**Background**

A regional home-care authority looks after elderly people who live alone. It is tendering for an armless, wheeled companion and patrol robot with a screen head, which patrols the flat by day and night, raises alarms, makes video calls and keeps its owner company. Care staff, not engineers, look after it.

**Goals**

- Patrol at 0.4 m/s or more, in the dark too, and stop by itself before a stair.
- Cross door strips 15 mm high.
- Turn on the spot within a 450 mm circle.
- Show a caller on a screen of at least 7 inches, its middle 550 mm or more above the floor at every tilt.
- Turn the head 40° each way and nod from 5° down to 25° up. The head must not drop when power fails.
- Run 5 h at an average 25 W from a 12.8 V supply, and recharge within 8 h.

**Constraints**

- At most 900 mm tall and 12 kg.
- Dry homes, 5 to 35 °C, with carpet, hair and dust. No moving gap may close on a finger; EN ISO 13482 applies.
- A stop button must cut the drives without software.
- It must fit the authority's docks: 24 V, 2.1 A, two contacts 34 mm apart and 76 mm above the floor, with an infrared beacon.
- Care staff change the battery in the home with one screwdriver.
- 1,500 robots a year for five years. Tender price at most EUR 2,400, which leaves about EUR 1,000 for factory cost.
- The maker builds small appliances. It can pay for plastics moulds but not for metal press tools, and it assembles by hand with screwdrivers and a bench press.

# The design

## What the flat asks

Three demands pull against each other. The screen must stand high, the robot must turn within 450 mm, and a 15 mm strip must not leave it stranded. So it becomes a column on a short base, with its heavy parts low. I plan for 10.9 kg (107 N), a top speed of 0.5 m/s, and braking at no more than 1.7 m/s² so that the column does not pitch.

## Where the wheels go

The base is about 306 mm long.

| Layout | At the brief's limits | Result |
|---|---|---|
| Tyres flush with the nose, axle 73 mm ahead of the middle, castor at the tail | tail corners 226 mm behind the axle and 68 mm out: 472 mm circle | too wide |
| Axle in the middle, drives fixed, castors at both ends | front castors on a 15 mm strip lift the axle 7.5 mm | tyres hang |
| The same, each wheel sprung alone | body can roll on castors only 61 mm apart | unsteady |
| The same, both drives in one upright-sliding cradle | tyres follow the floor, body cannot roll | chosen |

The tyres' outer edges set the turning circle: 2 × √(187² + 78²) = 405 mm.

The castors are bare 58 mm omni wheels, 108 mm ahead of and behind the axle. A swivel castor with 20 mm of trail would bear at only 88 mm in one direction.

## 62 N on the tyres

The cradle slides on two 12 mm posts in long ball bushes. Because it moves straight up and down, driving and braking do not change the tyre load, as they would on a swinging arm. It drops 10 mm and rises 16 mm between rubber buffers.

Each spring has a rate of 0.56 N/mm and is pressed 37 mm: 2 × 0.56 × 37 = 41 N. The drives add about 21 N of their own weight. At a friction of 0.6, 62 N gives 37 N of push.

A castor of 29 mm radius meets a 15 mm edge 61° round from its lowest point and needs 1.8 times its load to climb. A leading pair that bears 20 N needs 36 N, too near 37 N to count on at an assumed friction, so the larger wheels asked for below must ease this climb too.

| Axis | Needs | Has |
|---|---|---|
| Wheel | 0.6 × 31 N × 0.08 m = 1.5 N m | 1.5 N m rated, 2.2 peak; coupling 3 N m |
| Pan | about 0.5 N m (estimate, with friction and wires) | 0.9 N m rated, 2.6 peak |
| Tilt | up to 0.39 N m (estimate, for a head of 0.9 kg) | a spring, and a servo of 1 N m rated |

Each motor sits on a folded bracket and drives a separate axle through an Oldham coupling, which takes 1 mm of offset and 2° of error from the bends. Two 608 bearings carry the wheel, so the gearbox carries none of its load.

The wheels run outside flat shell sides. A wheel arch would open and shut as the cradle moves; here the gap stays at 2 to 3.5 mm at every height.

## A head that turns, nods and stays

A pan servo straight under the neck would block the cables. It stands beside the neck instead and drives a hollow spindle through equal 48-tooth gears of module 1. At peak torque the teeth carry 2.6 / 0.024 = 108 N. The cables pass an 18 mm bore and twist 45° each way.

The spindle runs in two 6805 bearings, 15 mm apart between centres. A 15 N push at the top of the head adds about 15 × 309 / 15 = 309 N to each.

The tilt servo sits in a folded yoke. It could hold the head up, but not without power, so a torsion spring carries the weight. Its 1.8 mm wire gives 5.3 N mm a degree. Over 40° that is 0.21 N m, the difference between the head's 0.18 and 0.39 N m at its two limits.

A drum round the tilt axis fills the head's opening at every angle.

## Seeing furniture and stairs

A lidar on the head would nod with it and add 52 mm of height. In a recess of the base it scans about 186 mm above the floor, where chair legs are. The column hides what lies behind, so the robot turns to look.

Eight infrared sensors see the floor at least 115 mm beyond where the castors and tyres touch it, forward and backward. Stopping takes 0.5² / (2 × 1.7) = 74 mm.

## Skin and skeleton

Load-bearing shells would have to come off as structure at every repair. A spine of 20 × 40 mm profile carries the neck instead, and the robot stands without its skin. The cost aim and the lack of press tools settle the split: moulds for the skin, where one shot replaces many pieces, and cut-and-folded sheet inside. Most sheet is 3.04 mm, which holds an M3 thread over a full diameter and saves nuts.

| Pieces | Material | Process and what it asks |
|---|---|---|
| Shells, neck, drum, head | ABS | injection moulded; draft, and shut-offs leaning 3° |
| Chassis, drive cradle | steel S355, 3.04 mm | laser, bent, zinc plated |
| Brackets, neck deck, lidar shelf | steel DC01, 3.04 mm | the same; the deck stays flat |
| Battery bed and strap | steel DC01, 1.52 mm | the same; the bed stays flat |
| Yoke, head fork, display carrier | aluminium 5052-H32 | laser, bent where needed |
| Spine | aluminium 6063-T6 | sawn, tapped |
| Bearing blocks, pan housing, spindle | aluminium 6061-T6 | turned; seats cut with their faces |
| Axles | steel C45 | turned, flats milled |
| Wheels and tyres | PA6-GF30 and TPU | tyre moulded over the wheel |
| Pan gears | acetal | turned, hobbed |

The front shell is one moulding from skirt to shoulders. Its 3.2 mm wall lets ABS run about 200 × 3.2 = 640 mm, and the longest path comes close to that.

Bought: gear motors, servos, lidar, omni wheels, ball bushes, 8.4 inch touch display, computer, camera and sensors.

## Five hours, and the wires

A supply of 12.8 V means four lithium iron phosphate cells in series. The 12 Ah pack holds 154 Wh, and 5 h at 25 W takes 125 Wh. It lies low in the nose. The charger gives 2 A: 12 / 2 = 6 h.

The stop button drops the drives' relay and brakes the motors through resistors, without the controller. The neck's trunk climbs the spine and passes through the spindle. The head's two plugs hang on it, so the head comes off without rewiring.

## Building and opening it

Castors and sensors go on the chassis first, then the cradle, spine, battery bed, boards and lidar. The pan unit is built on the bench and screwed to the spine; yoke, drum and head follow. Then the shells close, and battery, bottom cover and wheels go on last.

To change the pack, staff undo two cross-head screws for the nose panel and two for the keeper, then pull one plug.

## Against the brief

| Target | Verdict |
|---|---|
| 0.4 m/s | met: 60 rpm × π × 0.16 m = 0.5 m/s; lidar and floor sensors bring their own light |
| Stops before stairs | to be tested; 74 mm within 115 mm of view |
| 15 mm strips | missed from rest: the trailing castors need an estimated 47 N forward and 61 N in reverse, and the tyres a friction of tan 35.7° = 0.72 at the edge, where I count on 0.6; rolling at 0.2 m/s or more, to be tested. Before release, larger omni wheels must bring both forces well under the 37 N of push, for which the battery and the lidar above it must move up, and the tyres need a tread that grips the edge |
| 450 mm circle | met: 405 mm |
| Screen | met: 8.4 inches, middle at 655 mm or higher |
| Head range | met: 45° each way, 10° down, 30° up |
| Head stays up | to be tested; spring matched to the weight |
| 5 h at 25 W | to be tested; needs 81 % of the pack |
| Recharge in 8 h | to be tested; 6 h at full current |
| 900 mm, 12 kg | height met: 778 mm at its tallest tilt; mass about 11 kg by estimate, to be weighed |
| Carpet, hair and dust, 5 to 35 °C | to be tested; a lip on each wheel overlaps its bearing block by 4 mm against hair |
| Fingers, EN ISO 13482 | wheel gaps 2 to 3.5 mm; missed at the head, which closes to 12 mm off the shoulders and 13 mm off the neck, where EN ISO 13854 keeps 25 mm free for a finger: these gaps must widen before release; the rest to be tested with a probe |
| Stop button | met: it opens the relay by wire |
| Docks | spacing and height met: 34 mm apart, 76 mm up; the contacts sit about 9 mm inside the tail, so their reach is to be tested on a dock; the charger gives the pack 14.3 V × 2 A = 29 W from the dock's 50 W, and its losses and the head's share are to be measured; two 38 kHz receivers look for the beacon, whose signal the authority must confirm |
| Battery change | met: four screws from below, one driver, with the robot laid down |
| Cost | not costed; folded sheet, stock profile and bought drives serve it, but all pieces, and the moulds' share over 7,500 robots, must be priced against EUR 1,000 before the tender |

One weak spot I do not accept: with a tall body on a short base, a level push of about 6 N on the head is estimated to lift a castor pair, and an owner who steadies herself on the head could pull the robot over. Before release the castors and their floor sensors must move outward, as far as the 450 mm circle allows, and the robot must pass a toppling test. Even at the circle's edge 107 × 225 / 778 = 31 N would topple it, so a yellow label on the bezel, above the screen, warns people not to lean on it. Whether that is enough for its owners is still to be asked of the authority. The model still has the 58 mm omni wheels, with the castors, their floor sensors, the battery and the lidar in their old places.

Weak spots that stay open:

- A strip taken at speed may bring the chassis neck near its yield, so its stress must be worked out and it needs a shock test; if it yields, the neck must be widened, and the castors beside it set further apart to make room.
- The front shell's flow must be checked before its mould is cut, and the rear shell may show sink marks where two screw towers meet its wall; if trial mouldings do, the towers must be thinned there.

design.py (build123d, millimetres) builds the pieces and their assembly, and ends with product, the parts list, where each made piece names the folder of its shop programs. Its other words: bodies: what moves as one, the first standing still; joins: how the copies of a body hold; joints: a tree, each at 0 in the pose drawn; lifted: off the floor for this move; flexible: thin and springy; stops: copies that meet at the end of a range; couples: gears, screws, belts and cables; rolls: how it runs on the floor; springs: their two ends; order: each copy with the way it comes from, and how far; show: about six seconds of the product at work; along: threaded on before the wire is fixed; yearly: how many are made in a year; spec: the ratings, loads, sizes and flows of such a product; drives: what moves each axis; harnesses: wires and cables with their ends, holds and runs, cut to length. Part 1 of 4:

FILE: design.py
"""Home companion and patrol robot: two driven wheels, a lidar in the base, and a screen head that pans and tilts. It faces -y."""

import functools
import math
from collections import namedtuple

from build123d import *


X, Y, Z = Vector(1, 0, 0), Vector(0, 1, 0), Vector(0, 0, 1)
SIDES = (1, -1)
STANDING = (Align.CENTER, Align.CENTER, Align.MIN)
HANGING = (Align.CENTER, Align.CENTER, Align.MAX)

# Axes
AXLE_Z = 80
PAN_Y, PAN_RANGE = 24, 45
TILT_Y, TILT_Z = -8, 648
TILT_POSE, TILT_UP, TILT_DOWN = 28, 30, 10
OVERRUN = 1.5  # degrees from the end of either range to its hard stop, where the head is still 12 mm off the shoulders
TILT_DEPTH, TILT_DROP = 63, 26  # tilt axis behind the glass and below the face's middle
LIDAR_Y = -68

# Mouldings
WALL, COVER_WALL, POCKET_WALL = 3.2, 2.5, 2.4  # the shells' wall lets the melt run their whole height
DRAFT, SEAM = 1, 0.2
SHUT_OFF = 3  # least degrees to the pull where a mould's halves shut on each other
ROOT, SHOWN_ROOT = 0.5, 0.25  # inside radii as shares of the wall: between two walls, and behind a gloss face, where more would sink
BOSS_D, PILOT_D = 6, 2.4  # for 3 mm thread-forming screws
WELL_D = 9  # recess for a screw's head
CLEAR, SNUG_M3 = {2: 2.4, 3: 3.4, 4: 4.5, 5: 5.5, 6: 6.2}, 3.2  # holes for screws
LOOSE_M3 = 3.8  # where a piece is lined up before it is tightened
DOWEL_D, DOWEL_L, DOWEL_SEAT, DOWEL_FIT, DOWEL_CLEAR = 2.5, 8, 2.49, 2.52, 2.6  # ISO 2338 m6; reamed to press, reamed to slip, drilled

# Body: height, half width, y of the seam; then for front and back: y of the face, x of its crease, y where the flank meets the side
BODY_ROWS = [
    (20, 194, 0, -146, 68, -38, 146, 68, 38),
    (50, 198, 0, -152, 68, -55, 151, 68, 55),
    (80, 198, 0, -154, 67, -60, 152, 67, 60),
    (110, 198, 0, -150, 66, -53, 148, 66, 53),
    (130, 196, 0, -143, 65, -42, 142, 65, 42),
    (148, 187, 0, -130, 64, -29, 133, 64, 29),
    (160, 171, 0, -117, 63, -22, 125, 63, 23),
    (169, 154, 0, -102, 62, -20, 118, 62, 27),
    (180, 135, 0, -83, 61, -18, 109, 60, 36),
    (195, 113, 0, -64, 59, -17, 97, 57, 40),
    (210, 94, 0, -55, 57, -16, 88, 53, 38),
    (230, 84, 0, -51, 56, -16, 83, 50, 36),
    (260, 83, 0, -50, 55, -16, 82, 50, 36),
    (360, 82, 0, -50, 55, -16, 82, 50, 36),
    (440, 80, 2, -50, 55, -16, 83, 50, 38),
    (478, 80, 8, -52, 56, -14, 89, 52, 44),
    (503, 83, 14, -53, 62, -10, 96, 54, 52),
    (523, 88, 20, -51, 68, -4, 100, 56, 58),
    (536, 91, 25, -42, 71, 4, 101, 57, 62),
    (553, 93, 33, -15, 77, 16, 102, 58, 67),
    (578, 94, 49, 23, 80, 37, 102, 58, 76),
    (598, 88, 65, 52, 73, 59, 101, 56, 83),
    (608, 78, 72, 64, 63, 68, 96, 52, 84),
    (612, 62, 74, 70, 50, 72, 85, 46, 80),
]
SKIRT_Z = 35
LIP = 2.5  # the front shell's tongue in the rear shell's rebate
SHELL_TIES = [((77, 57, 584), 18), ((122, -14, 172.5), 19)]  # screws that draw the shells together at shoulder and fender, and their cored depth
SKIRT_SCREW, NOSE_SCREW, LEDGE_W, LEDGE_T = (89, 112), (9, 135), 14, 2.6  # ledges under the chassis, screwed from below
SIDE_X, SIDE_DRAFT, SIDE_EDGE = 165, 1.1, 2  # the base's flat, closed sides: each wheel runs 2 to 3.5 mm beside one, however it rises or drops
SEAT_R, SEAT_Z = 66.8, 526
WINDOW_TOP, WINDOW_HALF, WINDOW_FOOT_HALF, WINDOW_R = 277, 52.7, 59.8, 12
WINDOW_LEAN = (WINDOW_FOOT_HALF - WINDOW_HALF) / WINDOW_TOP
PANEL_GAP, APRON_Z = 0.7, 135
REBATE_W, REBATE_Z = 3.5, (38, 126)  # the nose panel lies on a rebate of the front shell down both its sides, and the pack passes between them
NOSE_RIBS, NOSE_RIB_SIZE = [(-141, 66), (-141, 88), (-135, 116)], (98, 1.7)  # back edge and height of the ribs that span between the rebates
RECESS_FLOOR, RECESS_TOP, RECESS_W, RECESS_BACK = 161, 256, 92, -20
KEY_Z, KEY_W, KEY_H, KEY_COUNT, KEY_PITCH = 498, 84, 13, 4, 20.5
KEY_SEAT_Y, KEYPAD_T, KEY_RISE, KEY_SCREW_X = -50, 7.5, 3.8, 52
KEY_SWITCH_H = 3.1
GRILLE_X, GRILLE_Z, GRILLE_HOLE, GRILLE_PITCH, GRILLE_COUNT = 55, 411, 2.2, (4, 5.6), (5, 10)
SONAR_PITCH, SONAR_D, SLEEVE_D, SONAR_POCKET = 24, 12.6, 15, 22
SONARS = [((0, -48.5, 395), 0), ((120, -95, 103), 20), ((-120, -95, 103), -20)]  # middle of the pocket's floor, degrees turned outward
SONAR_FLARES = (3, 11, 11)  # the base's two pockets open out into scoops
SPEAKER_X, SPEAKER_Y, SPEAKER_EAR = 56, -19, (7, 39)
PANEL_Y, PANEL_Z, PANEL_SIZE = 139, 92, (104, 60)  # service panel in the tail
CONTACT_X, RECEIVER_X, DOCK_Z, SWITCH_X, JACK_X, SWITCH_Z = 17, 39, 76, -22, 22, 106
CONTACT_RELIEF, CONTACT_NECK, CONTACT_FLAT, CONTACT_L = (3, 1.5), 8, 3, 11  # relief of the contact's M4 thread; its flatted neck in the wall
CONTACT_WASHER, LOCK_WASHER = 1, 0.9
CLIP_BOSS, CLIP_BORE, CLIP_T, CLIP_REACH = (-10, 112, 152), 7.1, 1.2, 10  # P-clip that holds the tail's wires
STOP_AT, STOP_HOLE = (-36, 77, 365), 16.5
VENT_Z, VENT_PITCH, VENT_COUNT = 240, 7, 5

# Neck cover: height on the pan axis, slope of the section, half width, y of the front, the widest line and the back, fullness (2 is an ellipse)
NECK_ROWS = [
    (521, 0, 64.5, -40.5, 24, 88.5, 2),
    (535, 0.16, 64.1, -40.35, 24, 87.9, 2),
    (549, 0.32, 63.7, -40.2, 24, 87.3, 2),
    (563, 0.48, 63.3, -40, 24, 86.7, 2),
    (571, 0.53, 61.5, -39, 23, 84, 2.05),
    (575, 0.53, 56, -37.2, 19, 77, 2.2),
    (578, 0.52, 49, -34.4, 12, 67, 2.5),
    (584, 0.5, 43.5, -32.6, 5, 57, 2.8),
    (596, 0.4, 40, -31.5, -1, 47, 3.1),
    (622, 0.15, 37.5, -30.7, -4, 31, 3.5),
    (648, 0, 36, -30, -6, 19, 3.7),
    (682, 0, 35, -29.2, -8, 11, 3.5),
]
NECK_SIDE_HOLE, NECK_WINDOW, NECK_DROOP = 30, (15, 20), 0.003
SPIDER_Z, SPIDER_R, SPIDER_ARM, SPIDER_ANGLE = 523, 61.6, 9, 52  # four arms on the yoke centre the collar, which runs 1.5 mm inside the cup
SPIDER_TAB, SPIDER_TAB_Y, SPIDER_PLAY, SPIDER_WINDOW = 7, 9, 0.16, (41, 35)
BARREL_R, BARREL_HALF, BARREL_WALL, BARREL_GAP, TROUGH_W, WIRE_PORT = 36, 41, 2.2, 1, 12, 9  # drum about the tilt axis
PORT_RUN = 10  # over this length the barrel's seam round the neck opens from 0.3 to 0.8 mm at the middle, so that its edge leans to the pull
TILT_STOP_R = 27
CUP_R, CUP_FLOOR, CUP_TOP, CUP_RIM_Z, CUP_SLOPE, CUP_HOLE_R, CUP_LEG_R = 66, 515, 598, 569, 32, 37, 52

# Head, in its own frame: x across, y up, z out of the glass
FACE_W, FACE_H, FACE_R, RIM_W = 244, 159, 32, 3.8
FRAME_DEPTH, GLASS_T, TAPE_T = 8, 1, 0.5
HEAD_TAPER = 0.02  # draft of the sides and the top
# Back of the head: depth, half width, top, bottom, corner
HEAD_ROWS = [
    *((depth, FACE_W / 2 - (depth - FRAME_DEPTH) * HEAD_TAPER, FACE_H / 2 - (depth - FRAME_DEPTH) * HEAD_TAPER, chin - FACE_H / 2, FACE_R) for depth, chin in ((FRAME_DEPTH, 0), (12, 0.4), (22, 4), (44, 17), (63, 26))),
    (73, 118, 76, -50, 30),
    (80, 111, 69, -45, 28),
    (84, 101, 59, -37, 25),
    (87, 86, 45, -26, 19),
]
SCREEN_W, SCREEN_H, SCREEN_Y = 183, 110, -8
DISPLAY_SIZE, DISPLAY_SEAT = (191, 119, 5), 3  # its steel frame lies on a ledge at that depth
CAMERA_Y, LENS_D = 60, 10
MIC_PORTS = [(-59, 67), (-31, 67)]
LABEL_AT, LABEL_SIZE = (54, 61), (68, 18, 0.2)  # the warning not to lean on the robot, on the bezel above the screen
DOME_R, DOME_H, DOME_DEPTH = 24, 19, 29
PLATE_DEPTH = GLASS_T + TAPE_T + COVER_WALL
CARRIER_DEPTH, HEAD_BOSS_DEPTH = 10.2, 22
CARRIER_SCREWS = [(s * 102, y) for s in SIDES for y in (35, -48)]
HEAD_SCREWS = [(s * x, y) for s in SIDES for x, y in ((80, 60), (102, -24))]
FORK_HALF, FORK_W = BARREL_HALF + BARREL_GAP, 40
THROAT_W, THROAT_Y, THROAT_WALL, THROAT_SCREWS = 108, -49.5, 2, [(s * 46, -57) for s in SIDES]  # keeps a finger's room all round the neck
THROAT_PIP_Y, THROAT_PIP_D = -72, 2.5  # the chin liner is gated on this pip, which ends in free room below the display
FORK_SCREWS = [(s * 22, -TILT_DROP + t * 14) for s in SIDES for t in SIDES]
COMPUTER_Y, COMPUTER_SIZE, COMPUTER_HOLES, COMPUTER_LIFT = 29, (100, 50), (92, 36), 8
TIE_BRIDGE = (-72, 22)
CLINCH_D = 4.2  # hole for a self-clinching M3 standoff

# Wheels
TYRE_R, TYRE_W, RIM_R, WHEEL_X = 80, 20, 75, 177
TREAD_COUNT, TREAD_W, TREAD_DEPTH, TREAD_RINGS = 60, 1.6, 1, (-3, 3)

# Drive line, as distances from the middle plane
MOTOR_X, COUPLING_X, AXLE_X, CRADLE_X, HUB_X = 113, 117.5, 135, 150, 173
MOTOR_PCD, MOTOR_PILOT, SHAFT_D, SHAFT_FLAT = 28, 22, 8, 3  # 36 mm planetary gear motor
MOTOR_SEAT = MOTOR_PILOT + 0.5
COUPLING_D, COUPLING_L, COUPLING_HUB = 20, 28, 10
WHEEL_BEARING, WHEEL_SPACER = (8, 22, 7, 12.5), 6  # 608: bore, outside, width, inner ring's shoulder
SLEEVE_PLAY = 0.2  # of the sleeve between two inner rings, on its shaft
BLOCK_D, BLOCK_FLANGE_D, BLOCK_FLANGE_T, BLOCK_PCD = 28, 44, 5, 36
HUB_BORE, HUB_FLATS, HUB_L, COLLAR_D = 10, 8, 10, 12
END_THREAD, AXLE_GROOVE = (8.5, 11), (7.6, 0.9)  # depths tapped M4 and drilled; groove for DIN 471 8 x 0.8

# Frame
SHEET, STRAP_T = 3.04, 1.52  # 11 and 16 gauge, bent at an inside radius of one thickness; the sheet holds M3 over a full diameter
CHASSIS_Z = 48
CHASSIS_TOP = CHASSIS_Z + SHEET
CHASSIS_EDGE = [(16, 142), (16, 126), (10, 126), (10, 93), (17, 93), (17, 83), (45, 83), (45, 118), (88, 118), (99, 111), (113, 67), (137, 67)]  # a quarter of the outline
# Four bare omni wheels, a pair at each end: they have no trail, so that they bear as far out going forward as going back
CASTOR_X, CASTOR_Y, CASTOR_R, CASTOR_EAR_W = 18, 108, 29, 24
CASTOR_PIN_D, CASTOR_PIN_L, CASTOR_W, ROLLER_R, ROLLER_L, ROLLER_COUNT = 8, 25, 24.6, 5.5, 23, 4
BATTERY_SIZE, BATTERY_Y, PAD_T, PAD_SQUEEZED = (100, 90, 72), -75, 3, 2
BATTERY_FRONT, BATTERY_BACK = BATTERY_Y - BATTERY_SIZE[1] / 2 - PAD_SQUEEZED, BATTERY_Y + BATTERY_SIZE[1] / 2  # the keeper and the stop
STRAP_W, STRAP_SCREW_X, STRAP_SCREW_PITCH = 44, 62, 28
BED_LIFT = 9  # the pack lies on a steel bed over the front castors
BATTERY_Z = CHASSIS_TOP + BED_LIFT + STRAP_T
STRAP_Y = BATTERY_BACK - STRAP_T - 2 - STRAP_W / 2
KEEPER_SCREWS = [(s * 9, BATTERY_FRONT + 36) for s in SIDES]
SHELF_LIFT, SHELF_BACK, SHELF_BRIDGE = 90, -6, (0, 18)
SHELF_Z = CHASSIS_TOP + SHELF_LIFT
SHELF_POSTS = [(s * x, y) for s in SIDES for x, y in ((57, -86), (24, -25))]
LINER_SCREWS = [(s * 36, z) for s in SIDES for z in (172, 200)]
LIDAR_D, LIDAR_H, TURRET_D, TURRET_H, LIDAR_HOLES = 88, 27, 80, 24, 70
# Cliff sensors: place and heading, the front four first. They look out under the skirt, and see the floor 115 mm beyond the castors
# and beyond the tyres' outer edges, forward and backward; from 0.5 m/s the robot stops in 75 mm either way, on a floor with a friction of 0.3 too.
CLIFFS = [((s * x, t * y), 90 - 90 * t - s * t * turn) for t in (-1, 1) for x, y, turn in ((115, 90, 70), (63, 127, 0)) for s in SIDES]
CLIFF_HOLES, CLIFF_EAR, CLIFF_SEAT, CLIFF_DIP = 23, 11, 2 * SHEET + 6, 20
TRAY_Z, TRAY_SCREWS = 36, [(s * x, y) for s in SIDES for x, y in ((78, -72), (64, 89), (122, 0))]
BOARD_X, BOARD_Y, BOARD_SIZE, BOARD_HOLES, BOARD_LIFT, BOARD_T, BOARD_CORNER = 91, 12, (90, 80), (82, 72), 70, 1.6, 2
SPINE_Y, SPINE_W, SPINE_D, SPINE_TOP, SPINE_THREAD, SLOT_LIP = 62, 40, 20, 480, 16, 1.8  # 20 x 40 profile, 6 mm slots
GUSSET_BOLTS, GUSSET_FOOT = (20, 55), [(34, s * 10) for s in SIDES]
RIB_LEVELS, RIB_FRONT, RIB_FRONT_X, RIB_REAR_X, RIB_HOLE = (312, 424), -33, 29, 42, 14

# Suspension. The body stands on its castors. Both drives hang in one cradle, so that the body cannot roll.
# The cradle slides upright on two ball bushes: neither driving nor braking, forward or backward, changes the load on the tyres.
CRADLE_Y, CRADLE_EDGES, MOTOR_FOOT = 22, (-12, 18), [(x, s * 7) for x in (126, 136) for s in SIDES]  # the web, from the axle
POST_X, POST_Y, POST_D, POST_L, POST_THREAD, PERCH_W = 72, 68, 12, 90, 14, 35
GUIDE_D, GUIDE_L, GUIDE_FLANGE, GUIDE_FLANGE_T, GUIDE_PCD, GUIDE_SEAT = 21, 57, (32, 42), 6, 32, (7.5, 1.9)  # LMK12LUU: flange across flats and corners; counterbore and what it leaves
BUFFER_D, BUFFER_T, SPRING_WASHER = 22, 2, 1.5
SPRING_D, SPRING_WIRE, SPRING_COILS, SPRING_FREE = 26.2, 1.6, 8, 106  # with the drives' own weight, 62 N rest on the tyres
# The wheels drop 10 mm while castors stand on a door strip of 15 mm, and rise 16 mm as they cross it themselves
DROOP = 10
PERCH_Z, POST_TOP = CHASSIS_TOP + BUFFER_T + DROOP + SHEET, CHASSIS_TOP + POST_L
BUMP = POST_TOP - BUFFER_T - GUIDE_L - PERCH_Z
SPRING_L = POST_TOP - GUIDE_FLANGE_T - PERCH_Z

# Neck joints
DECK_TOP = SPINE_TOP + SHEET
PAN_BEARING, PAN_SPACER = (25, 37, 7, 28.8), 8  # 6805
HOUSING_D, HOUSING_PCD, HOUSING_THREAD = 50, 43.6, (8, 10)
DOWEL_SLOT = (3.5, 2.75)  # the housing's dowel next to the servo sets the gears' centres; the other only clocks the deck, in a slot that points to the first
SPINDLE_BORE, SPINDLE_FLANGE_D, SPINDLE_PCD, SPIGOT_D, SPINDLE_GROOVE = 18, 44, 35, 24, (23.9, 1.3)  # groove for DIN 471 25 x 1.2
GEAR_MODULE, GEAR_TEETH, GEAR_BACKLASH, GEAR_Z, GEAR_W = 1, 48, 0.12, 492, 10
GEAR_SLEEVE, GEAR_SLEEVE_SEAT = 6, 5.9  # metal sleeves in the gear carry the yoke's screws
GEAR_CENTRES, GEAR_TIP_R = GEAR_MODULE * GEAR_TEETH, GEAR_MODULE * (GEAR_TEETH / 2 + 1)
HORN_D, HORN_H, HORN_PCD, HORN_HOLE = 20, 4.5, 14, 21.5
HORN_SEAT, SERVO_FIT = (HORN_D + 0.04, 1), 2.1  # recess that centres a piece on the horn; close holes that place the pan servo
SERVO_TEETH, SERVO_GEAR_WEB = [GEAR_Z - SPINE_TOP - HORN_H + w for w in (0, GEAR_W - 1)], 4.5
SERVO_SIZE, SERVO_NOSE, SERVO_HOLES = (45.2, 24.7, 32), 10.1, [(x, s * 10) for x in (-11, -31) for s in SIDES]
YOKE_HALF, YOKE_FOOT, YOKE_TOP, YOKE_SCREW_X, YOKE_TIE, YOKE_BRIDGES = 25, 36, 21, 14, (3, 580), [(24, 547), (-8, 616)]
YOKE_Z = GEAR_Z + GEAR_W
TILT_BEARING, TILT_FLANGE, TILT_SEAT = (12, 21, 5, 14.8), (23, 1.1), 21.02  # F6801, tight on the pivot; its outer ring, whose load stands still, slides in the cheek's reamed seat
TILT_FLOAT = 0.5  # between the bearing's flange and the cheek: the servo's horn alone places the head along its axis
PIVOT_D, TRUNNION_D, TRUNNION_FLANGE_D, TRUNNION_FLANGE_T, TRUNNION_PCD, ARBOR_L, ARBOR_WASHER = 14, 24, 38, 3, 31, 13.2, 1.25
# Torsion spring that carries the head's 0.18 to 0.39 N m over the whole range: wire, coil radius, pitch, x of its first turn, preload in degrees; its hooks, ahead of and above the axis
BALANCE_WIRE, BALANCE_R, BALANCE_PITCH, BALANCE_X, BALANCE_PRELOAD = 1.8, 14, 2.1, 52, 37
NECK_HOOK, HEAD_HOOK, HOOK_R = ((TROUGH_W - BALANCE_WIRE) / 2, 31), (38, BALANCE_R), 3
NECK_HOOK_L, HEAD_HOOK_L = 20, 24  # the head's hook passes right through the fork's arm, in a bush, and stands 6 mm beyond it
BUSH = (2, 3.5, 3.5, 6, 0.75)  # bore, outside, length, flange and its thickness


# ---- Features that many pieces share

def along(at, way, x_dir=None):
    """A place whose z points that way."""
    return Plane(Vector(at), x_dir=x_dir, z_dir=way).location


def circle_of(d, count, start=0.0):
    return [(d / 2 * math.cos(a), d / 2 * math.sin(a)) for a in (math.radians(start + k * 360 / count) for k in range(count))]


def corners(w, h):
    return [(s * w / 2, t * h / 2) for s in SIDES for t in SIDES]


def peg(at, way, d, length, draft=0.0):
    """A round boss or core pin that widens by its draft as it goes."""
    plane = Plane(Vector(at), z_dir=way)
    return Solid.make_cone(d / 2, d / 2 + length * math.tan(math.radians(draft)), length, plane) if draft else Solid.make_cylinder(d / 2, length, plane)


def pad(w, h, r, length, draft=DRAFT):
    """A rounded rectangle on z = 0 that widens by its draft as it rises; r = 0 gives round ends."""
    grow = length * math.tan(math.radians(draft))
    with BuildPart() as block:
        with BuildSketch():
            if r:
                RectangleRounded(w + 2 * grow, h + 2 * grow, r + grow)
            else:
                SlotOverall(max(w, h) + 2 * grow, min(w, h) + 2 * grow, rotation=90 * (h > w))
        extrude(amount=length, taper=draft)
    return Pos(0, 0, length) * Rot(180, 0, 0) * block.part.solid()


def slab(x0, x1, y0, y1, z0, z1):
    return Solid.make_box(x1 - x0, y1 - y0, z1 - z0, Plane((x0, y0, z0)))


def blunt(solid, way, r):
    """The solid, rounded all round the flat end that looks that way."""
    return solid.fillet(r, solid.faces().filter_by(GeomType.PLANE).sort_by(Axis((0, 0, 0), way))[-1].edges())


def cored(room, towers, wall, where=lambda edge: True):
    """The room inside a moulding, less the towers and pockets that stand in it, which are rounded at their roots."""
    with BuildPart() as hollow:
        add(room)
        add(towers, mode=Mode.SUBTRACT)
        fillet(hollow.edges(Select.NEW).filter_by(where), SHOWN_ROOT * wall)
    return hollow.part


def well(at, way, grow=0.0, length=70):
    """The recess for a screw that bears on the frame at that point; grown by a wall, it is the tower round the recess."""
    return peg(Vector(at) + way * (POCKET_WALL - grow), way, WELL_D + 2 * grow, length, DRAFT)


def pilot(at, way, depth):
    return peg(at, way, PILOT_D, depth, -0.6)


def turned(*outline):
    """A solid of revolution about z through (radius, z) corners."""
    with BuildPart() as solid:
        with BuildSketch(Plane.XZ):
            Polygon(*outline, align=None)
        revolve(axis=Axis.Z)
    return solid.part


def holes(places, d):
    """Round holes in the sketch that is being drawn."""
    with Locations(*places):
        Circle(d / 2, mode=Mode.SUBTRACT)


def drilled(at, way, d, depth):
    """A blind hole with the drill's point."""
    return along(at, way) * turned((0, 0), (d / 2, 0), (d / 2, depth), (0, depth + 0.3 * d))


# A flange. at: the middle of its bend's outer side; heading: degrees from +y to where it leaves the plate; up: 1 or -1;
# sketch: its outline, which begins where the bend ends, at y = two thicknesses; flanges: those that it carries in turn.
Flange = namedtuple("Flange", "at heading up width sketch flanges angle", defaults=[(), 90])


def leg_place(at, heading, up, angle, t=SHEET):
    """Where a flange's sketch lies once it is bent."""
    return Pos(*at) * Rot(0, 0, heading) * Pos(0, -2 * t, (0.5 + 1.5 * up) * t) * Rot(angle * up, 0, 0) * Pos(0, -2 * t, -(0.5 + 1.5 * up) * t)


def folded(plate, flanges, t=SHEET):
    """A sheet piece: the plate from z = 0 to t, and its flanges."""
    with BuildPart() as piece:
        extrude(plate, amount=t, dir=Z)
        for flange in flanges:
            root = Pos(*flange.at, t / 2) * Rot(0, 0, flange.heading) * Pos(0, -2 * t, 0)
            bend = Solid.revolve(Face.make_rect(flange.width, t, Plane.XZ), flange.angle, Axis((0, 0, flange.up * 1.5 * t), X * flange.up))
            add([root * bend, leg_place(flange.at, flange.heading, flange.up, flange.angle, t) * folded(flange.sketch, flange.flanges, t)])
    return piece.part


def tab(width, height, t=SHEET, r=3, top=None):
    """The outline of a flange, in the sketch that is being drawn."""
    shape = Polygon((-width / 2, 2 * t), (width / 2, 2 * t), *([(width / 2, 14)] if top else []), ((top or width) / 2, height), (-(top or width) / 2, height), *([(-width / 2, 14)] if top else []), align=None, mode=Mode.PRIVATE).face()
    add(shape.fillet_2d(r, shape.vertices().group_by(Axis.Y)[-1]) if r else shape)


# ---- Sculpted skins

def even(rows, count, sizes):
    """Rows at even steps, on curves that pass through the given ones and never overshoot them."""
    steps = [math.dist(a[:sizes], b[:sizes]) ** 0.5 for a, b in zip(rows, rows[1:])]
    rates = [[(v - u) / h for u, v in zip(a, b)] for a, b, h in zip(rows, rows[1:], steps)]
    slopes = [rates[0], *([2 * p * q / (p + q) if p * q > 0 else 0 for p, q in zip(a, b)] for a, b in zip(rates, rates[1:])), rates[-1]]
    out = []
    for i in range(count):
        s, k = i * sum(steps) / (count - 1), 0
        while k < len(steps) - 1 and s > steps[k]:
            s, k = s - steps[k], k + 1
        t, h = s / steps[k], steps[k]
        out.append([(1 + 2 * t) * (1 - t) ** 2 * a + t * (1 - t) ** 2 * h * p + t * t * (3 - 2 * t) * b + t * t * (t - 1) * h * q for a, b, p, q in zip(rows[k], rows[k + 1], slopes[k], slopes[k + 1])])
    return out


def inset(net, wall, first, last, closed=False):
    """A net of points moved inward by a wall; its first and last rows stay level, at those heights."""
    out = []
    for i, row in enumerate(net):
        below, above, n = net[max(i - 1, 0)], net[min(i + 1, len(net) - 1)], len(row)
        across = [row[(j + 1) % n] - row[j - 1] if closed else row[min(j + 1, n - 1)] - row[max(j - 1, 0)] for j in range(n)]
        out.append([p - t.cross(b - a).normalized() * wall for p, t, a, b in zip(row, across, below, above)])
    return [[Vector(p.X, p.Y, first) for p in out[0]], *out[1:-1], [Vector(p.X, p.Y, last) for p in out[-1]]]


def curve(poles):
    spans = len(poles) - 3
    return Edge.make_bspline(poles, [0] * 3 + list(range(spans + 1)) + [spans] * 3, 3)


def loop(poles):
    """A closed curve inside its poles."""
    start = (poles[-1] + poles[0] * 4 + poles[1]) / 6
    return Wire([curve([start, (poles[0] * 2 + poles[1]) / 3, *poles[1:], (poles[0] * 2 + poles[-1]) / 3, start])])


def body_poles(row, side):
    """Half a section of the body: a crowned face, a crease, a straight flank and a drafted side."""
    z, half, seam = row[:3]
    face, crease, corner = row[3:6] if side < 0 else row[6:]
    a, b = Vector(crease / 2, face, z), Vector(crease, face + (seam - face) * 0.035, z)
    c, d = Vector(half - 0.035 * abs(corner - seam), corner, z), Vector(half, seam, z)
    right = [a, b + (a - b) * 0.3, b, b + (c - b) * 0.15, (b + c) / 2, c + (b - c) * 0.2, c, d]
    return [*right[::-1], Vector(0, face, z), *(Vector(-p.X, p.Y, z) for p in right)][::side]


@functools.cache
def body(side, wall=0.0, past=1.0):
    """The front (-1) or rear (1) half of base and column, a wall inside the skin, reaching past the seam."""
    net = inset([body_poles(r, side) for r in even(BODY_ROWS, 56, 4)], wall, BODY_ROWS[0][0] - wall, BODY_ROWS[-1][0] - wall)
    rows = [[r[0] - Y * side * past, *r[1:-1], r[-1] - Y * side * past] for r in net]
    return Solid.make_loft([Wire([curve(r), Edge.make_line(r[-1], r[0])]) for r in rows])


@functools.cache
def beyond_seam(side, gap):
    """All that lies on the other half's side of the upright seam."""
    line = [Vector(-400, r[2] + side * gap, r[0]) for r in even(BODY_ROWS, 56, 4) if r[0] > 300]
    far = [line[-1], line[-1] + Z * 200, Vector(-400, -side * 400, line[-1].Z + 200), Vector(-400, -side * 400, -200), Vector(-400, line[0].Y, -200), line[0]]
    return Solid.extrude(Face(Wire([Edge.make_spline(line), *(Edge.make_line(p, q) for p, q in zip(far, far[1:]))])), X * 800)


@functools.cache
def neck(wall=0.0, lean=0.0):
    """The sloping collar and the stalk, whose flat top lies on the yoke. A lean spreads its front and back toward -x, for the barrel's port."""
    net, count = [], 24
    for z, slope, half, front, widest, back, n in even(NECK_ROWS, 40, 3):
        ring = []
        for c, s in circle_of(2, count, 90):
            r = (abs(c) ** n + abs(s) ** n) ** (-1 / n) * 3 / (2 + math.cos(math.tau / count))
            spread = max(PORT_RUN - half * r * c, 0) * math.tan(math.radians(lean))
            y = widest + ((back - widest if s > 0 else widest - front) * r + spread) * s
            ring.append(Vector(half * r * c, y, z + slope * (y - PAN_Y - NECK_DROOP * max(y - PAN_Y, 0) ** 2)))
        net.append(ring)
    net = inset(net, wall, NECK_ROWS[0][0] - wall, NECK_ROWS[-1][0], closed=True)
    stalk = Solid.make_loft([loop(r) for r in net])
    return stalk.cut(slab(-50, 50, -60, 60, TILT_Z + YOKE_TOP + COVER_WALL - wall, TILT_Z + 60))


def head_poles(depth, half, top, bottom, r):
    """A rectangle with bowed sides and round corners, clockwise from the chin."""
    mid, h = (top + bottom) / 2, (top - bottom) / 2
    quarter = [(0.45 * half, h), (half - 1.1 * r, h - 1.6), (half - 4.5, h - 4.5), (half - 1.4, h - 1.1 * r), (half, 0.25 * h)]
    side = [*((x, -y) for x, y in quarter), (half, 0), *quarter[::-1]]
    return [Vector(x, mid + y, -depth) for x, y in [(0, -h), *((-x, y) for x, y in side), (0, h), *side[::-1]]]


def face_outline(less, depth):
    return loop(head_poles(depth, FACE_W / 2 - less, FACE_H / 2 - less, less - FACE_H / 2, FACE_R - less))


def face_block(*levels):
    """A solid through the face's outline at levels of (inset, depth)."""
    return Solid.make_loft([face_outline(*level) for level in levels], ruled=True)


@functools.cache
def skull(wall=0.0):
    net = inset([head_poles(*r) for r in even(HEAD_ROWS, 20, 2)], wall, wall / 8 - HEAD_ROWS[0][0], wall - HEAD_ROWS[-1][0], closed=True)
    return Solid.make_loft([loop(r) for r in net])


# ---- Body mouldings

def between_wheels(wall=0.0, draft=SIDE_DRAFT):
    """All that lies a wall inside the base's drafted sides."""
    half, reach = SIDE_X - wall, 200
    right = [(half - abs(y) * math.tan(math.radians(draft)), y) for y in (-reach, 0, reach)]
    with BuildPart() as room:
        with BuildSketch():
            Polygon(*right, *((-x, y) for x, y in right[::-1]), align=None)
        extrude(amount=TILT_Z)
    return room.part


def side_edges(half):
    """Where the base's flat sides meet its flanks."""
    return [face.edges().sort_by(SortBy.LENGTH)[-1] for face in half.faces().filter_by(lambda f: abs(f.center().X) > SIDE_X - 2 * WALL)]


def shell_blank(side):
    """One half of the body, still solid."""
    with BuildPart() as blank:
        add(body(side) & between_wheels())
        add(beyond_seam(side, SEAM / 2), mode=Mode.SUBTRACT)
        fillet(side_edges(blank), SIDE_EDGE)
    return blank.part


def shell_room(side):
    with BuildPart() as room:
        add(body(side, WALL, 2 * LIP) & between_wheels(WALL))
        fillet(side_edges(room), ROOT * WALL)
    return room.part


def neck_seat():
    return peg((0, PAN_Y, SEAT_Z), Z, 2 * SEAT_R, 200)


def axle_way(grow=0.0):
    """The slots in the seam that the bearing blocks rise and drop in; the wheels cover them."""
    with BuildPart() as way:
        with BuildSketch(Plane.YZ):
            with Locations((0, AXLE_Z + (BUMP - DROOP) / 2)):
                SlotCenterToCenter(BUMP + DROOP, BLOCK_D + 4 + 2 * grow, rotation=90)
        extrude(amount=300, both=True)
    return way.part


def ledge_seats(screw, side):
    return [(s * screw[0], side * screw[1]) for s in SIDES]


def ledges(screw, side):
    """They reach from a shell's wall under the chassis."""
    return [Pos(x, y - side * 6, CHASSIS_Z - LEDGE_T / 2) * Rot(-side * 90, 0, 0) * pad(LEDGE_W, POCKET_WALL, 0.5, 40, 0.6) for x, y in ledge_seats(screw, side)]


def ledge_holes(screw, side):
    return [peg((x, y, CHASSIS_Z + 0.5), -Z, LOOSE_M3, 60, 0.6) for x, y in ledge_seats(screw, side)]


def under_skirt():
    return slab(-300, 300, -300, 300, -50, SKIRT_Z)


def window(less=0.0, low=0.0, high=None):
    """The opening in the front that liner and nose panel fill."""
    top = WINDOW_TOP - less
    with BuildPart() as opening:
        with BuildSketch(Plane.XZ.offset(30)) as outline:
            Polygon((less - WINDOW_FOOT_HALF, 0), (WINDOW_FOOT_HALF - less, 0), (WINDOW_HALF - less, top), (less - WINDOW_HALF, top), align=None)
            fillet(outline.vertices().group_by(Axis.Y)[-1], WINDOW_R - less)
        extrude(amount=150, taper=0.7)
        add(slab(-100, 100, -200, 0, low, high or 400), mode=Mode.INTERSECT)
    return opening.part


def rebate_edge(z):
    """Half the window's width at that height, out at the nose."""
    return WINDOW_FOOT_HALF - 1.4 - WINDOW_LEAN * z


def rebate_strips():
    """Down both sides of the window: they lap the front shell by their own thickness, and reach behind the nose panel."""
    (low, high), width = REBATE_Z, REBATE_W + POCKET_WALL
    mid = (low + high) / 2
    return [Pos(s * (rebate_edge(mid) + POCKET_WALL - width / 2), -125, mid) * Rot(0, -s * math.degrees(WINDOW_LEAN), 0) * Rot(90, 0, 0) * pad(width, high - low, 2, 30, 0) for s in SIDES]


def sonar_place(at, turn):
    return Pos(*at) * Rot(0, 0, turn) * Rot(90, 0, 0)


def sonar_pockets(grow=0.0):
    pockets = []
    for (at, turn), flare in zip(SONARS, SONAR_FLARES):
        behind = 10
        width = SONAR_POCKET + 2 * grow - 2 * behind * math.tan(math.radians(flare))
        mouth = Pos(at[0], at[1] + behind, at[2]) * Rot(90, 0, 0) * pad(width, width + SONAR_PITCH, 0, 50, flare)
        pockets.append(mouth.cut(sonar_place(at, turn) * slab(-50, 50, -50, 50, -50, -grow)))
    return pockets


def shell_ties():
    return [((s * x, y, z), depth) for (x, y, z), depth in SHELL_TIES for s in SIDES]


def front_bosses():
    """Where each screw enters the front shell, and how deep its hole is cored."""
    return [
        *(((s * RIB_FRONT_X, RIB_FRONT, z + RIB_HOLE), 13.5) for s in SIDES for z in RIB_LEVELS),
        *(((s * KEY_SCREW_X, KEY_SEAT_Y + KEYPAD_T, KEY_Z), 7.1) for s in SIDES),
        *(((s * (SPEAKER_X + SPEAKER_EAR[0]), SPEAKER_Y, GRILLE_Z + t * SPEAKER_EAR[1]), 13) for s in SIDES for t in SIDES),
        *shell_ties(),
    ]


def transducer_seats():
    """Cored in the line of draw, through the middle of each pocket's floor."""
    return [peg((sonar_place(*at) * Pos(0, s * SONAR_PITCH / 2, -POCKET_WALL / 2)).position + Y * 5, -Y, SLEEVE_D, 10) for at in SONARS for s in SIDES]


def make_front_shell():
    columns, rows = GRILLE_COUNT
    grille = [(s * (GRILLE_X + i * GRILLE_PITCH[0]), GRILLE_Z + (j + i % 2 / 2 - rows / 2 + 0.25) * GRILLE_PITCH[1]) for s in SIDES for i in range(columns) for j in range(rows)]
    keys = Pos(0, KEY_SEAT_Y, KEY_Z) * Rot(90, 0, 0)
    inside = [*sonar_pockets(POCKET_WALL), *ledges(SKIRT_SCREW, -1), *(peg(at, -Y, BOSS_D, depth + 20, 0.5) for at, depth in front_bosses())]
    with BuildPart() as shell:
        add(shell_blank(-1))
        add(body(-1, WALL / 2 + 0.1, LIP) & slab(-145, 145, -20, 120, 150, 590))
        add(shell_room(-1).cut(*inside), mode=Mode.SUBTRACT)
        for opening in (axle_way(), under_skirt(), neck_seat(), window(), sonar_pockets()):
            add(opening, mode=Mode.SUBTRACT)
        add([(body(-1, WALL - 0.1) & strip).cut(body(-1, WALL + POCKET_WALL)) for strip in rebate_strips()])
        add([keys * Pos(0, 0, -1) * pad(KEY_W + 0.4, KEY_H + 0.4, 0, 9, 0), keys * Rot(180, 0, 0) * pad(KEY_W + 10.2, KEY_H + 8.2, 0, 3)], mode=Mode.SUBTRACT)
        add(transducer_seats() + ledge_holes(SKIRT_SCREW, -1), mode=Mode.SUBTRACT)
        add([pilot(at, -Y, depth) for at, depth in front_bosses()], mode=Mode.SUBTRACT)
        add([peg((x, -15, z), -Y, GRILLE_HOLE, 40) for x, z in grille], mode=Mode.SUBTRACT)
    return shell.part


def rear_seats():
    """Where the rear shell bears on the frame."""
    return [(s * RIB_REAR_X, SPINE_Y - SPINE_D / 2, z + SHEET - RIB_HOLE) for s in SIDES for z in RIB_LEVELS]


def rear_pockets(grow=0.0):
    panel = Pos(0, PANEL_Y - grow, PANEL_Z) * Rot(-90, 0, 0) * pad(PANEL_SIZE[0] + 2 * grow, PANEL_SIZE[1] + 2 * grow, 8 + grow, 25, 3)
    return [peg(Vector(STOP_AT) - Y * grow, Y, 23 + 2 * grow, 15, 3), blunt(panel, -Y, ROOT * POCKET_WALL + grow), *(well(at, Y, grow, 40) for at in rear_seats()), *(well(at, Y, grow, 90) for at, _ in shell_ties())]


def make_rear_shell():
    ports = [*((s * RECEIVER_X, DOCK_Z, 8) for s in SIDES), (JACK_X, SWITCH_Z, 8.2)]
    stop_seat, *towers = rear_pockets(POCKET_WALL)
    room = cored(shell_room(1), towers, POCKET_WALL, lambda edge: edge.center().Y > 0)
    with BuildPart() as shell:
        add(shell_blank(1))
        add(room.cut(stop_seat, *ledges(SKIRT_SCREW, 1), peg(CLIP_BOSS, Y, BOSS_D, 30, 0.6)), mode=Mode.SUBTRACT)
        add(body(-1, WALL / 2 - 0.15, LIP + 0.4) & slab(-146, 146, -20, 120, 149, 591), mode=Mode.SUBTRACT)
        add([well(at, Y, POCKET_WALL, 20) for at, _ in shell_ties()])
        for opening in (axle_way(), under_skirt(), neck_seat(), rear_pockets(), ledge_holes(SKIRT_SCREW, 1)):
            add(opening, mode=Mode.SUBTRACT)
        add([peg(Vector(at) - Y, Y, LOOSE_M3, 5) for at in rear_seats()] + [peg(Vector(at) - Y, Y, CLEAR[3], 5) for at, _ in shell_ties()], mode=Mode.SUBTRACT)
        add([peg(Vector(STOP_AT) + Y, -Y, STOP_HOLE, 6), pilot(CLIP_BOSS, Y, 15)], mode=Mode.SUBTRACT)
        with BuildSketch(Plane.XZ.offset(-PANEL_Y - 1)):
            with Locations(*[(s * CONTACT_X, DOCK_Z) for s in SIDES]):
                Circle(CONTACT_NECK / 2 + 0.1)
            with Locations((0, DOCK_Z - CONTACT_FLAT - 0.1)):
                Rectangle(PANEL_SIZE[0], CONTACT_NECK, align=(Align.CENTER, Align.MAX), mode=Mode.SUBTRACT)
            for x, z, d in ports:
                with Locations((x, z)):
                    Circle(d / 2)
            with Locations((SWITCH_X, SWITCH_Z)):
                Rectangle(19.2, 12.9)  # cut-out of a 21 x 15 rocker switch
        extrude(amount=6, mode=Mode.SUBTRACT)
        with BuildSketch(Plane.XZ.offset(-95)):
            with Locations(*[(0, VENT_Z + k * VENT_PITCH) for k in range(VENT_COUNT)]):
                SlotOverall(60, 2.6)
        extrude(amount=25, mode=Mode.SUBTRACT)
    return shell.part


def panel_blank(low, high, gap):
    """The part of the skin that fills the window's top, on a flange that lies behind the front shell; still solid."""
    with BuildPart() as blank:
        add(body(-1) & window(gap, low, high))
        add(body(-1, WALL + 0.3) & window(-3.5, low + 3, high and high - 3))
    return blank.part


def panel_rooms(low, high):
    return [body(-1, WALL + 2.3), cored(body(-1, WALL - 0.2), [recess(WALL)], WALL) & window(3, low - 5, high and high + 5)]


def recess(grow=0.0):
    niche = pad(RECESS_W + 2 * grow, RECESS_TOP - RECESS_FLOOR + 2 * grow, 5 + grow, 130)
    return Pos(0, RECESS_BACK + grow, (RECESS_FLOOR + RECESS_TOP) / 2) * Rot(90, 0, 0) * blunt(niche, -Z, ROOT * WALL + grow)


def lidar_way():
    return Solid.make_cylinder(LIDAR_D / 2 + 0.6, 60, Plane((0, LIDAR_Y, RECESS_FLOOR + 4), x_dir=Y, z_dir=-Z))


def make_recess_liner():
    seats = [(x, SHELF_BACK - SHEET, z) for x, z in LINER_SCREWS]
    reach = SHELF_BACK - SHEET - RECESS_BACK
    with BuildPart() as liner:
        add(panel_blank(APRON_Z + SEAM, None, 0.4))
        for room in panel_rooms(APRON_Z, None):
            add(room, mode=Mode.SUBTRACT)
        add(recess(WALL) & body(-1, WALL / 2))
        add([peg(at, -Y, BOSS_D, reach - 1, DRAFT) for at in seats])
        for opening in (recess(), lidar_way(), [pilot(at, -Y, reach - 2.2) for at in seats]):
            add(opening, mode=Mode.SUBTRACT)
    return liner.part


def make_nose_panel():
    """The battery's hatch: its sides lie on the front shell's rebates, its tongue tucks behind the liner's apron, and two screws hold it from below."""
    ribs = [Pos(0, y, z) * Rot(90, 0, 0) * pad(*NOSE_RIB_SIZE, 0.5, 20, 0.6) for y, z in NOSE_RIBS]
    tongue = Pos(0, -120, APRON_Z - 2) * Rot(90, 0, 0) * pad(80, 10, 2, 40)
    with BuildPart() as panel:
        add(body(-1) & window(PANEL_GAP, SKIRT_Z, APRON_Z + 5))
        split(bisect_by=Plane(Pos(0, -138, APRON_Z - SEAM) * Rot(DRAFT, 0, 0)), keep=Keep.BOTTOM)
        add(body(-1, WALL + 0.3) & tongue)
        for room in (body(-1, WALL + 2.3), body(-1, WALL - 0.2).cut(Pos(0, -120, APRON_Z + 1.5) * Rot(90, 0, 0) * pad(84, 10, 2, 40))):
            add(room.cut(*ledges(NOSE_SCREW, -1), *ribs), mode=Mode.SUBTRACT)
        add(ledge_holes(NOSE_SCREW, -1), mode=Mode.SUBTRACT)
    return panel.part


def tray_wells(grow=0.0):
    return [well((x, y, CHASSIS_Z), -Z, grow, CHASSIS_Z - TRAY_Z) for x, y in TRAY_SCREWS]


def make_bottom_cover():
    half = [(63, 137), (159, 66)]
    right = [*((x, -y) for x, y in half), *half[::-1]]
    with BuildPart() as cover:
        with BuildSketch(Plane.XY.offset(TRAY_Z)) as outline:
            Polygon(*right, *((-x, y) for x, y in right[::-1]), align=None)
            fillet(outline.vertices().filter_by(lambda v: abs(v.X) > 100), 4)
            with Locations(*[(0, s * (CASTOR_Y + CASTOR_R)) for s in SIDES]):
                RectangleRounded(2 * (CASTOR_X + CASTOR_PIN_L + 7.5), 4 * CASTOR_R + 6, 4, mode=Mode.SUBTRACT)
            with Locations(*[Location(at, heading) for at, heading in CLIFFS]):
                RectangleRounded(CLIFF_HOLES + CLIFF_EAR + 3, 44, 3, mode=Mode.SUBTRACT)
        extrude(amount=COVER_WALL)
        add([Pos(0, s * 50, TRAY_Z + 9) * Rot(180, 0, 0) * pad(280, 1.4, 0, 8) for s in SIDES])
        add([Pos(s * 48, 0, TRAY_Z + 8) * Rot(180, 0, 0) * pad(1.4, 144, 0, 7) for s in SIDES])
        add(tray_wells(POCKET_WALL))
        fillet(cover.edges(Select.NEW), ROOT * POCKET_WALL)
        add(tray_wells(), mode=Mode.SUBTRACT)
        add([peg((x, y, CHASSIS_Z), -Z, CLEAR[3], 5) for x, y in TRAY_SCREWS], mode=Mode.SUBTRACT)
    return cover.part


def make_keypad():
    """Four keys on a membrane; its skirt stands on the key board, z = 0."""
    with BuildPart() as keys:
        with BuildSketch():
            SlotOverall(KEY_W + 10, KEY_H + 8)
        extrude(amount=KEYPAD_T, taper=DRAFT)
        with BuildSketch(Plane.XY.offset(KEYPAD_T)):
            SlotOverall(KEY_W, KEY_H)
        extrude(amount=KEY_RISE, taper=DRAFT)
        fillet(keys.edges().group_by(Axis.Z)[-1], 0.8)
        with BuildSketch(Plane.XY.offset(KEYPAD_T + 0.5)):
            with GridLocations(KEY_PITCH, 0, KEY_COUNT - 1, 1):
                Rectangle(1.2, KEY_H + 2)
        extrude(amount=KEY_RISE, mode=Mode.SUBTRACT)
        with BuildSketch():
            SlotOverall(KEY_W + 6, KEY_H + 4)
        extrude(amount=KEYPAD_T - 1, taper=DRAFT, mode=Mode.SUBTRACT)
        with Locations((0, 0, KEYPAD_T - 1)), GridLocations(KEY_PITCH, 0, KEY_COUNT, 1):
            Cylinder(2, KEYPAD_T - 1 - KEY_SWITCH_H - 0.5, align=HANGING)  # plungers, 0.5 over the switches
    return keys.part


def make_sonar_sleeve():
    """Two soft tubes on a web, which keep the transducers from ringing through the shell; z = 0 is the pocket's floor."""
    with BuildPart() as sleeve:
        with BuildSketch(Plane.XY.offset(-POCKET_WALL)):
            SlotCenterToCenter(SONAR_PITCH, SLEEVE_D + 4, rotation=90)
        extrude(amount=-2, taper=DRAFT)
        for s in SIDES:
            add(peg((0, s * SONAR_PITCH / 2, -POCKET_WALL), Z, SLEEVE_D - 0.2, POCKET_WALL + 0.4, -DRAFT))
            add(peg((0, s * SONAR_PITCH / 2, 0.4), -Z, SONAR_D + 0.1, 8, DRAFT), mode=Mode.SUBTRACT)
    return sleeve.part


# ---- Neck and head mouldings

def cup_legs():
    return [(x, PAN_Y + y, DECK_TOP) for x, y in circle_of(2 * CUP_LEG_R, 3, 60)]


def cup_wells(grow=0.0):
    return [well(at, Z, grow, CUP_FLOOR - DECK_TOP + 1) for at in cup_legs()]


def cup(grow=0.0):
    return blunt(peg((0, PAN_Y, CUP_FLOOR + COVER_WALL - grow), Z, 2 * (CUP_R + grow), 140, DRAFT), -Z, ROOT * COVER_WALL + grow)


def make_neck_cup():
    """The seat that the collar turns in, which keeps it off the shells. Two lugs in its floor stop the yoke just past the pan range."""
    corner = math.hypot(YOKE_HALF, YOKE_FOOT / 2)
    lug = corner * math.cos(math.atan2(YOKE_FOOT / 2, YOKE_HALF) + math.radians(PAN_RANGE + OVERRUN))
    with BuildPart() as seat:
        add(cup(COVER_WALL))
        add(cup_wells(POCKET_WALL))
        fillet(seat.edges(Select.NEW), ROOT * POCKET_WALL)
        add([cup(), *cup_wells()], mode=Mode.SUBTRACT)
        add([peg(at, Z, CLEAR[3], 5) for at in cup_legs()], mode=Mode.SUBTRACT)
        split(bisect_by=Plane(Pos(0, PAN_Y, CUP_RIM_Z) * Rot(CUP_SLOPE, 0, 0)), keep=Keep.BOTTOM)
        split(bisect_by=Plane.XY.offset(CUP_TOP), keep=Keep.BOTTOM)
        with BuildSketch(Plane((0, PAN_Y, CUP_FLOOR))):
            Circle(CUP_HOLE_R)
            with GridLocations(0, 2 * CUP_HOLE_R, 1, 2):
                Rectangle(2 * lug, 16, mode=Mode.SUBTRACT)
        extrude(amount=COVER_WALL, mode=Mode.SUBTRACT)
    return seat.part


def neck_seats():
    return [(s * YOKE_SCREW_X, TILT_Y, TILT_Z + YOKE_TOP) for s in SIDES]


def neck_side_holes():
    return [peg((s * 29, TILT_Y, TILT_Z), X * s, NECK_SIDE_HOLE, 100) for s in SIDES]

def make_neck_cover():
    with BuildPart() as cover:
        add(blunt(neck(), Z, (1 + ROOT) * COVER_WALL))
        add(blunt(neck(COVER_WALL), Z, ROOT * COVER_WALL), mode=Mode.SUBTRACT)
        add([*neck_side_holes(), *(peg(at, Z, CLEAR[3], 5) for at in neck_seats())], mode=Mode.SUBTRACT)
        add(peg((0, PAN_Y, NECK_ROWS[0][0] - 0.5), Z, 2 * SPIDER_R + 2.6, 3, -30), mode=Mode.SUBTRACT)  # lead-in for the spider
        for s, seat in zip(SIDES, neck_seats()):  # the top falls with the barrel's draft
            add(Pos(seat) * Pos(0, 0, COVER_WALL) * Rot(0, s * 0.6, 0) * slab(-30, 30, -40, 40, 0, 5), mode=Mode.SUBTRACT)
        with BuildSketch(Plane((0, TILT_Y, TILT_Z + YOKE_TOP))):  # the head's leads pass with their plugs on
            RectangleRounded(*NECK_WINDOW, 4)
        extrude(amount=COVER_WALL, mode=Mode.SUBTRACT)
    return cover.part


def barrel(wall=0.0):
    """Half the drum, a wall inside its skin, with the trough along its top."""
    r, start, end = BARREL_R - wall, SEAM / 2 - wall, BARREL_HALF - wall
    rim = [(r - 0.6, end)] if wall else [(r - 0.6, end - 0.6), (r - 1.2, end)]
    drum = along((0, TILT_Y, TILT_Z), X, Z) * turned((0, start), (r, start), *rim, (0, end))
    floor = TILT_Z + YOKE_TOP + COVER_WALL + BARREL_WALL - wall
    return drum.cut(along((-5, TILT_Y, floor + 20), X, Y) * pad(TROUGH_W - 0.9 + 2 * wall, 39.6, 1 + wall / 2, 50, 0.6))


def barrel_ports():
    """Below for the neck; above for the head's leads and the neck cover's screws. Both widen toward the middle, where the halves meet."""
    end, middle = CLEAR[3] / 2, CLEAR[3] / 2 + YOKE_SCREW_X * math.tan(math.radians(SHUT_OFF))
    with BuildPart() as port:
        with BuildSketch(Plane((0, TILT_Y, TILT_Z + YOKE_TOP + COVER_WALL - 1))):
            Circle(WIRE_PORT / 2)
            Polygon((-YOKE_SCREW_X, -end), (0, -middle), (YOKE_SCREW_X, -end), (YOKE_SCREW_X, end), (0, middle), (-YOKE_SCREW_X, end), align=None)
            SlotCenterToCenter(2 * YOKE_SCREW_X, CLEAR[3])
        extrude(amount=BARREL_WALL + 3)
    return [neck(-0.3, SHUT_OFF) & slab(-60, 60, -60, 60, TILT_Z - 50, TILT_Z), port.part]


def make_left_barrel():
    """Half of the drum that fills the head's opening at every tilt, so that no gap opens or closes there. Its collar sits in the neck's side hole."""
    room = barrel(BARREL_WALL)
    with BuildPart() as half:
        add(barrel())
        add(room.fillet(ROOT * BARREL_WALL, room.edges().filter_by(lambda edge: edge.center().X > 0)), mode=Mode.SUBTRACT)
        add(barrel_ports(), mode=Mode.SUBTRACT)
        add(peg((32, TILT_Y, TILT_Z), X, NECK_SIDE_HOLE - 0.3, BARREL_HALF - 33, 0.5))
        fillet(half.edges(Select.NEW), ROOT * BARREL_WALL)
        add(peg((31, TILT_Y, TILT_Z), X, TRUNNION_D + 1.5, 12, DRAFT), mode=Mode.SUBTRACT)
        with BuildSketch(Plane((BARREL_HALF, TILT_Y, TILT_Z), x_dir=-Y, z_dir=-X)):  # the ends of this slot are the tilt's hard stops
            SlotArc(Edge.make_circle(TILT_STOP_R, start_angle=-TILT_DOWN - OVERRUN + 1, end_angle=TILT_UP + OVERRUN - 1), 5)
        extrude(amount=BARREL_WALL, mode=Mode.SUBTRACT)
    return half.part


def make_right_barrel():
    return mirror(make_left_barrel(), Plane.YZ)


def make_head_frame():
    seat = GLASS_T + TAPE_T
    with BuildPart() as frame:
        add(face_block((1.2, 0), (0.4, 0.6), (0.15, 1.8), (0, FRAME_DEPTH - SEAM)))
        add(face_block((1.35, PLATE_DEPTH), (1.5, FRAME_DEPTH + 2)))  # tongue
        add(face_block((COVER_WALL + 0.3, PLATE_DEPTH), (COVER_WALL + 0.1, FRAME_DEPTH + 3)), mode=Mode.SUBTRACT)
        add(face_block((RIM_W - 0.4, -1), (RIM_W - 0.3, seat)), mode=Mode.SUBTRACT)
        for places, depth, cored in ((CARRIER_SCREWS, CARRIER_DEPTH, CARRIER_DEPTH), (HEAD_SCREWS, HEAD_BOSS_DEPTH, HEAD_BOSS_DEPTH - PLATE_DEPTH + 1)):
            add([peg((x, y, -depth), Z, BOSS_D, depth - PLATE_DEPTH + 0.5, 0.5) for x, y in places])
            add([pilot((x, y, -depth), Z, cored) for x, y in places], mode=Mode.SUBTRACT)
        with BuildSketch(Plane((0, SCREEN_Y, -DISPLAY_SEAT))):  # the display's seat
            RectangleRounded(DISPLAY_SIZE[0] + 0.4, DISPLAY_SIZE[1] + 0.4, 1)
        extrude(amount=DISPLAY_SEAT - PLATE_DEPTH, mode=Mode.SUBTRACT)
        with BuildSketch():
            with Locations((0, SCREEN_Y)):
                RectangleRounded(SCREEN_W + 0.8, SCREEN_H + 0.8, 1)
            with Locations((0, CAMERA_Y)):
                Circle(LENS_D / 2 + 0.1)
            with Locations(*MIC_PORTS):
                Circle(1)
        extrude(amount=-PLATE_DEPTH, mode=Mode.SUBTRACT)
    return frame.part


def dome_places():
    """Both ears and the crown, on the drafted walls of the head."""
    lean = (DOME_DEPTH - FRAME_DEPTH) * HEAD_TAPER
    return [along(way * (half - lean) - Z * DOME_DEPTH + Y * rise, way - Z * HEAD_TAPER) for way, half, rise in ((X, FACE_W / 2, 2), (-X, FACE_W / 2, 2), (Y, FACE_H / 2, 0))]


def dome_holes():
    return [place * peg((0, 0, -COVER_WALL - 0.5), Z, 3.2, 60) for place in dome_places()]


def head_wells(grow=0.0):
    return [well((x, y, -HEAD_BOSS_DEPTH), -Z, grow) for x, y in HEAD_SCREWS]


def throat(grow=0.0, sunk=0.0):
    """The hollow under the head that the neck stands in; grown by a wall, it is the liner's outside."""
    return Pos(0, THROAT_Y - 30, grow + sunk - CARRIER_DEPTH - SHEET - THROAT_WALL) * Rot(180, 0, 0) * pad(THROAT_W + 2 * grow, 60 + 2 * grow, 3 + grow, 100, 0.5)


def barrel_way():
    return peg((-FORK_HALF, -TILT_DROP, -TILT_DEPTH), X, 2 * (BARREL_R + BARREL_GAP), 2 * FORK_HALF)


def barrel_notch():
    """The barrel's way through the throat's roof. Its edges lean to the pull, and stay too near the barrel's ends for a finger."""
    front = TILT_DEPTH - math.sqrt((BARREL_R + BARREL_GAP / 2) ** 2 - (THROAT_Y + THROAT_WALL + TILT_DROP) ** 2)
    return Pos(0, THROAT_Y, -front) * Rot(180, 0, 0) * pad(2 * FORK_HALF, 8, 0.5, 70, SHUT_OFF)


def head_rebate():
    return face_block((1.25, FRAME_DEPTH - 1), (1.35, FRAME_DEPTH + 2.3))


def make_chin_liner():
    """Shuts the head between chin and barrel. Its roof wipes the barrel and pushes a finger out; its wall stays 13 mm from the neck with the head on its lower stop."""
    with BuildPart() as liner:
        add(skull() & throat(THROAT_WALL, 8))
        add(blunt(skull(COVER_WALL) & slab(-150, 150, -100, 100, -CARRIER_DEPTH - SHEET, 0), -Z, ROOT * THROAT_WALL), mode=Mode.SUBTRACT)
        for opening in (head_rebate(), blunt(throat(), Z, ROOT * THROAT_WALL), barrel_notch(), [peg((x, y, -CARRIER_DEPTH), -Z, CLEAR[3], 8) for x, y in THROAT_SCREWS]):
            add(opening, mode=Mode.SUBTRACT)
        add(peg((0, THROAT_PIP_Y, -FRAME_DEPTH), -Z, THROAT_PIP_D, CARRIER_DEPTH + SHEET - FRAME_DEPTH, DRAFT))
    return liner.part


def make_head_back():
    with BuildPart() as back:
        add(skull())
        add(cored(skull(COVER_WALL), head_wells(POCKET_WALL), POCKET_WALL), mode=Mode.SUBTRACT)
        add(head_rebate(), mode=Mode.SUBTRACT)
        add([*head_wells(), throat(THROAT_WALL + SEAM, 8), *dome_holes()], mode=Mode.SUBTRACT)
        add(barrel_way(), mode=Mode.SUBTRACT)
        add([peg((x, y, -HEAD_BOSS_DEPTH), -Z, 3.2, 5) for x, y in HEAD_SCREWS], mode=Mode.SUBTRACT)
        with BuildSketch(Plane((0, 30, -76))):  # vents over the computer
            with GridLocations(VENT_PITCH, 0, 13, 1):
                SlotOverall(22, 2.6, rotation=90)
        extrude(amount=-20, mode=Mode.SUBTRACT)
    return back.part


def make_dome():
    """An ear or the crown."""
    with BuildPart() as dome:
        with BuildSketch(Plane.XZ):
            with Locations((0, DOME_H - DOME_R)):
                Circle(DOME_R)
                Circle(DOME_R - 2, mode=Mode.SUBTRACT)
            Polygon((0, 0), (BOSS_D / 2, 0), (BOSS_D / 2 + 0.2, DOME_H - 1), (0, DOME_H - 1), align=None)
            Rectangle(2 * DOME_R, 2 * DOME_R, align=(Align.MIN, Align.MIN), mode=Mode.INTERSECT)
        revolve(axis=Axis.Z)
        add(pilot((0, 0, 0), Z, DOME_H - 2), mode=Mode.SUBTRACT)
    return dome.part


def bezel_blank(margin=0.0, port=1.2):
    with BuildSketch() as bezel:
        add(Face(face_outline(RIM_W + margin, 0)))
        with Locations((0, SCREEN_Y)):
            RectangleRounded(SCREEN_W + 0.4 + margin, SCREEN_H + 0.4 + margin, 1, mode=Mode.SUBTRACT)
        holes([(0, CAMERA_Y)], LENS_D + 0.4 + margin)
        holes(MIC_PORTS, port)
    return bezel.sketch


def make_bezel():
    """The gloss black border, flush with the display's touch glass."""
    with BuildPart() as bezel:
        extrude(bezel_blank(), amount=GLASS_T, dir=Z)
    return bezel.part


def bezel_tape_blank():
    return bezel_blank(0.4, 3.2)


def make_bezel_tape():
    with BuildPart() as tape:
        extrude(bezel_tape_blank(), amount=TAPE_T, dir=Z)
    return tape.part


def foam_pad_blank():
    with BuildSketch() as foam:
        RectangleRounded(24, 60, 3)
    return foam.sketch


def make_foam_pad():  # round the battery and behind the display
    with BuildPart() as foam:
        extrude(foam_pad_blank(), amount=PAD_T)
    return foam.part


# ---- Wheels and springs

def rim_outline():
    """The rim's crown and the bead that keys the tyre."""
    half = [(RIM_R - 0.3, TYRE_W / 2), (RIM_R, 2), (RIM_R + 1, 1), (RIM_R + 1.05, 0)]
    return [*half, *((r, -z) for r, z in half[-2::-1])]
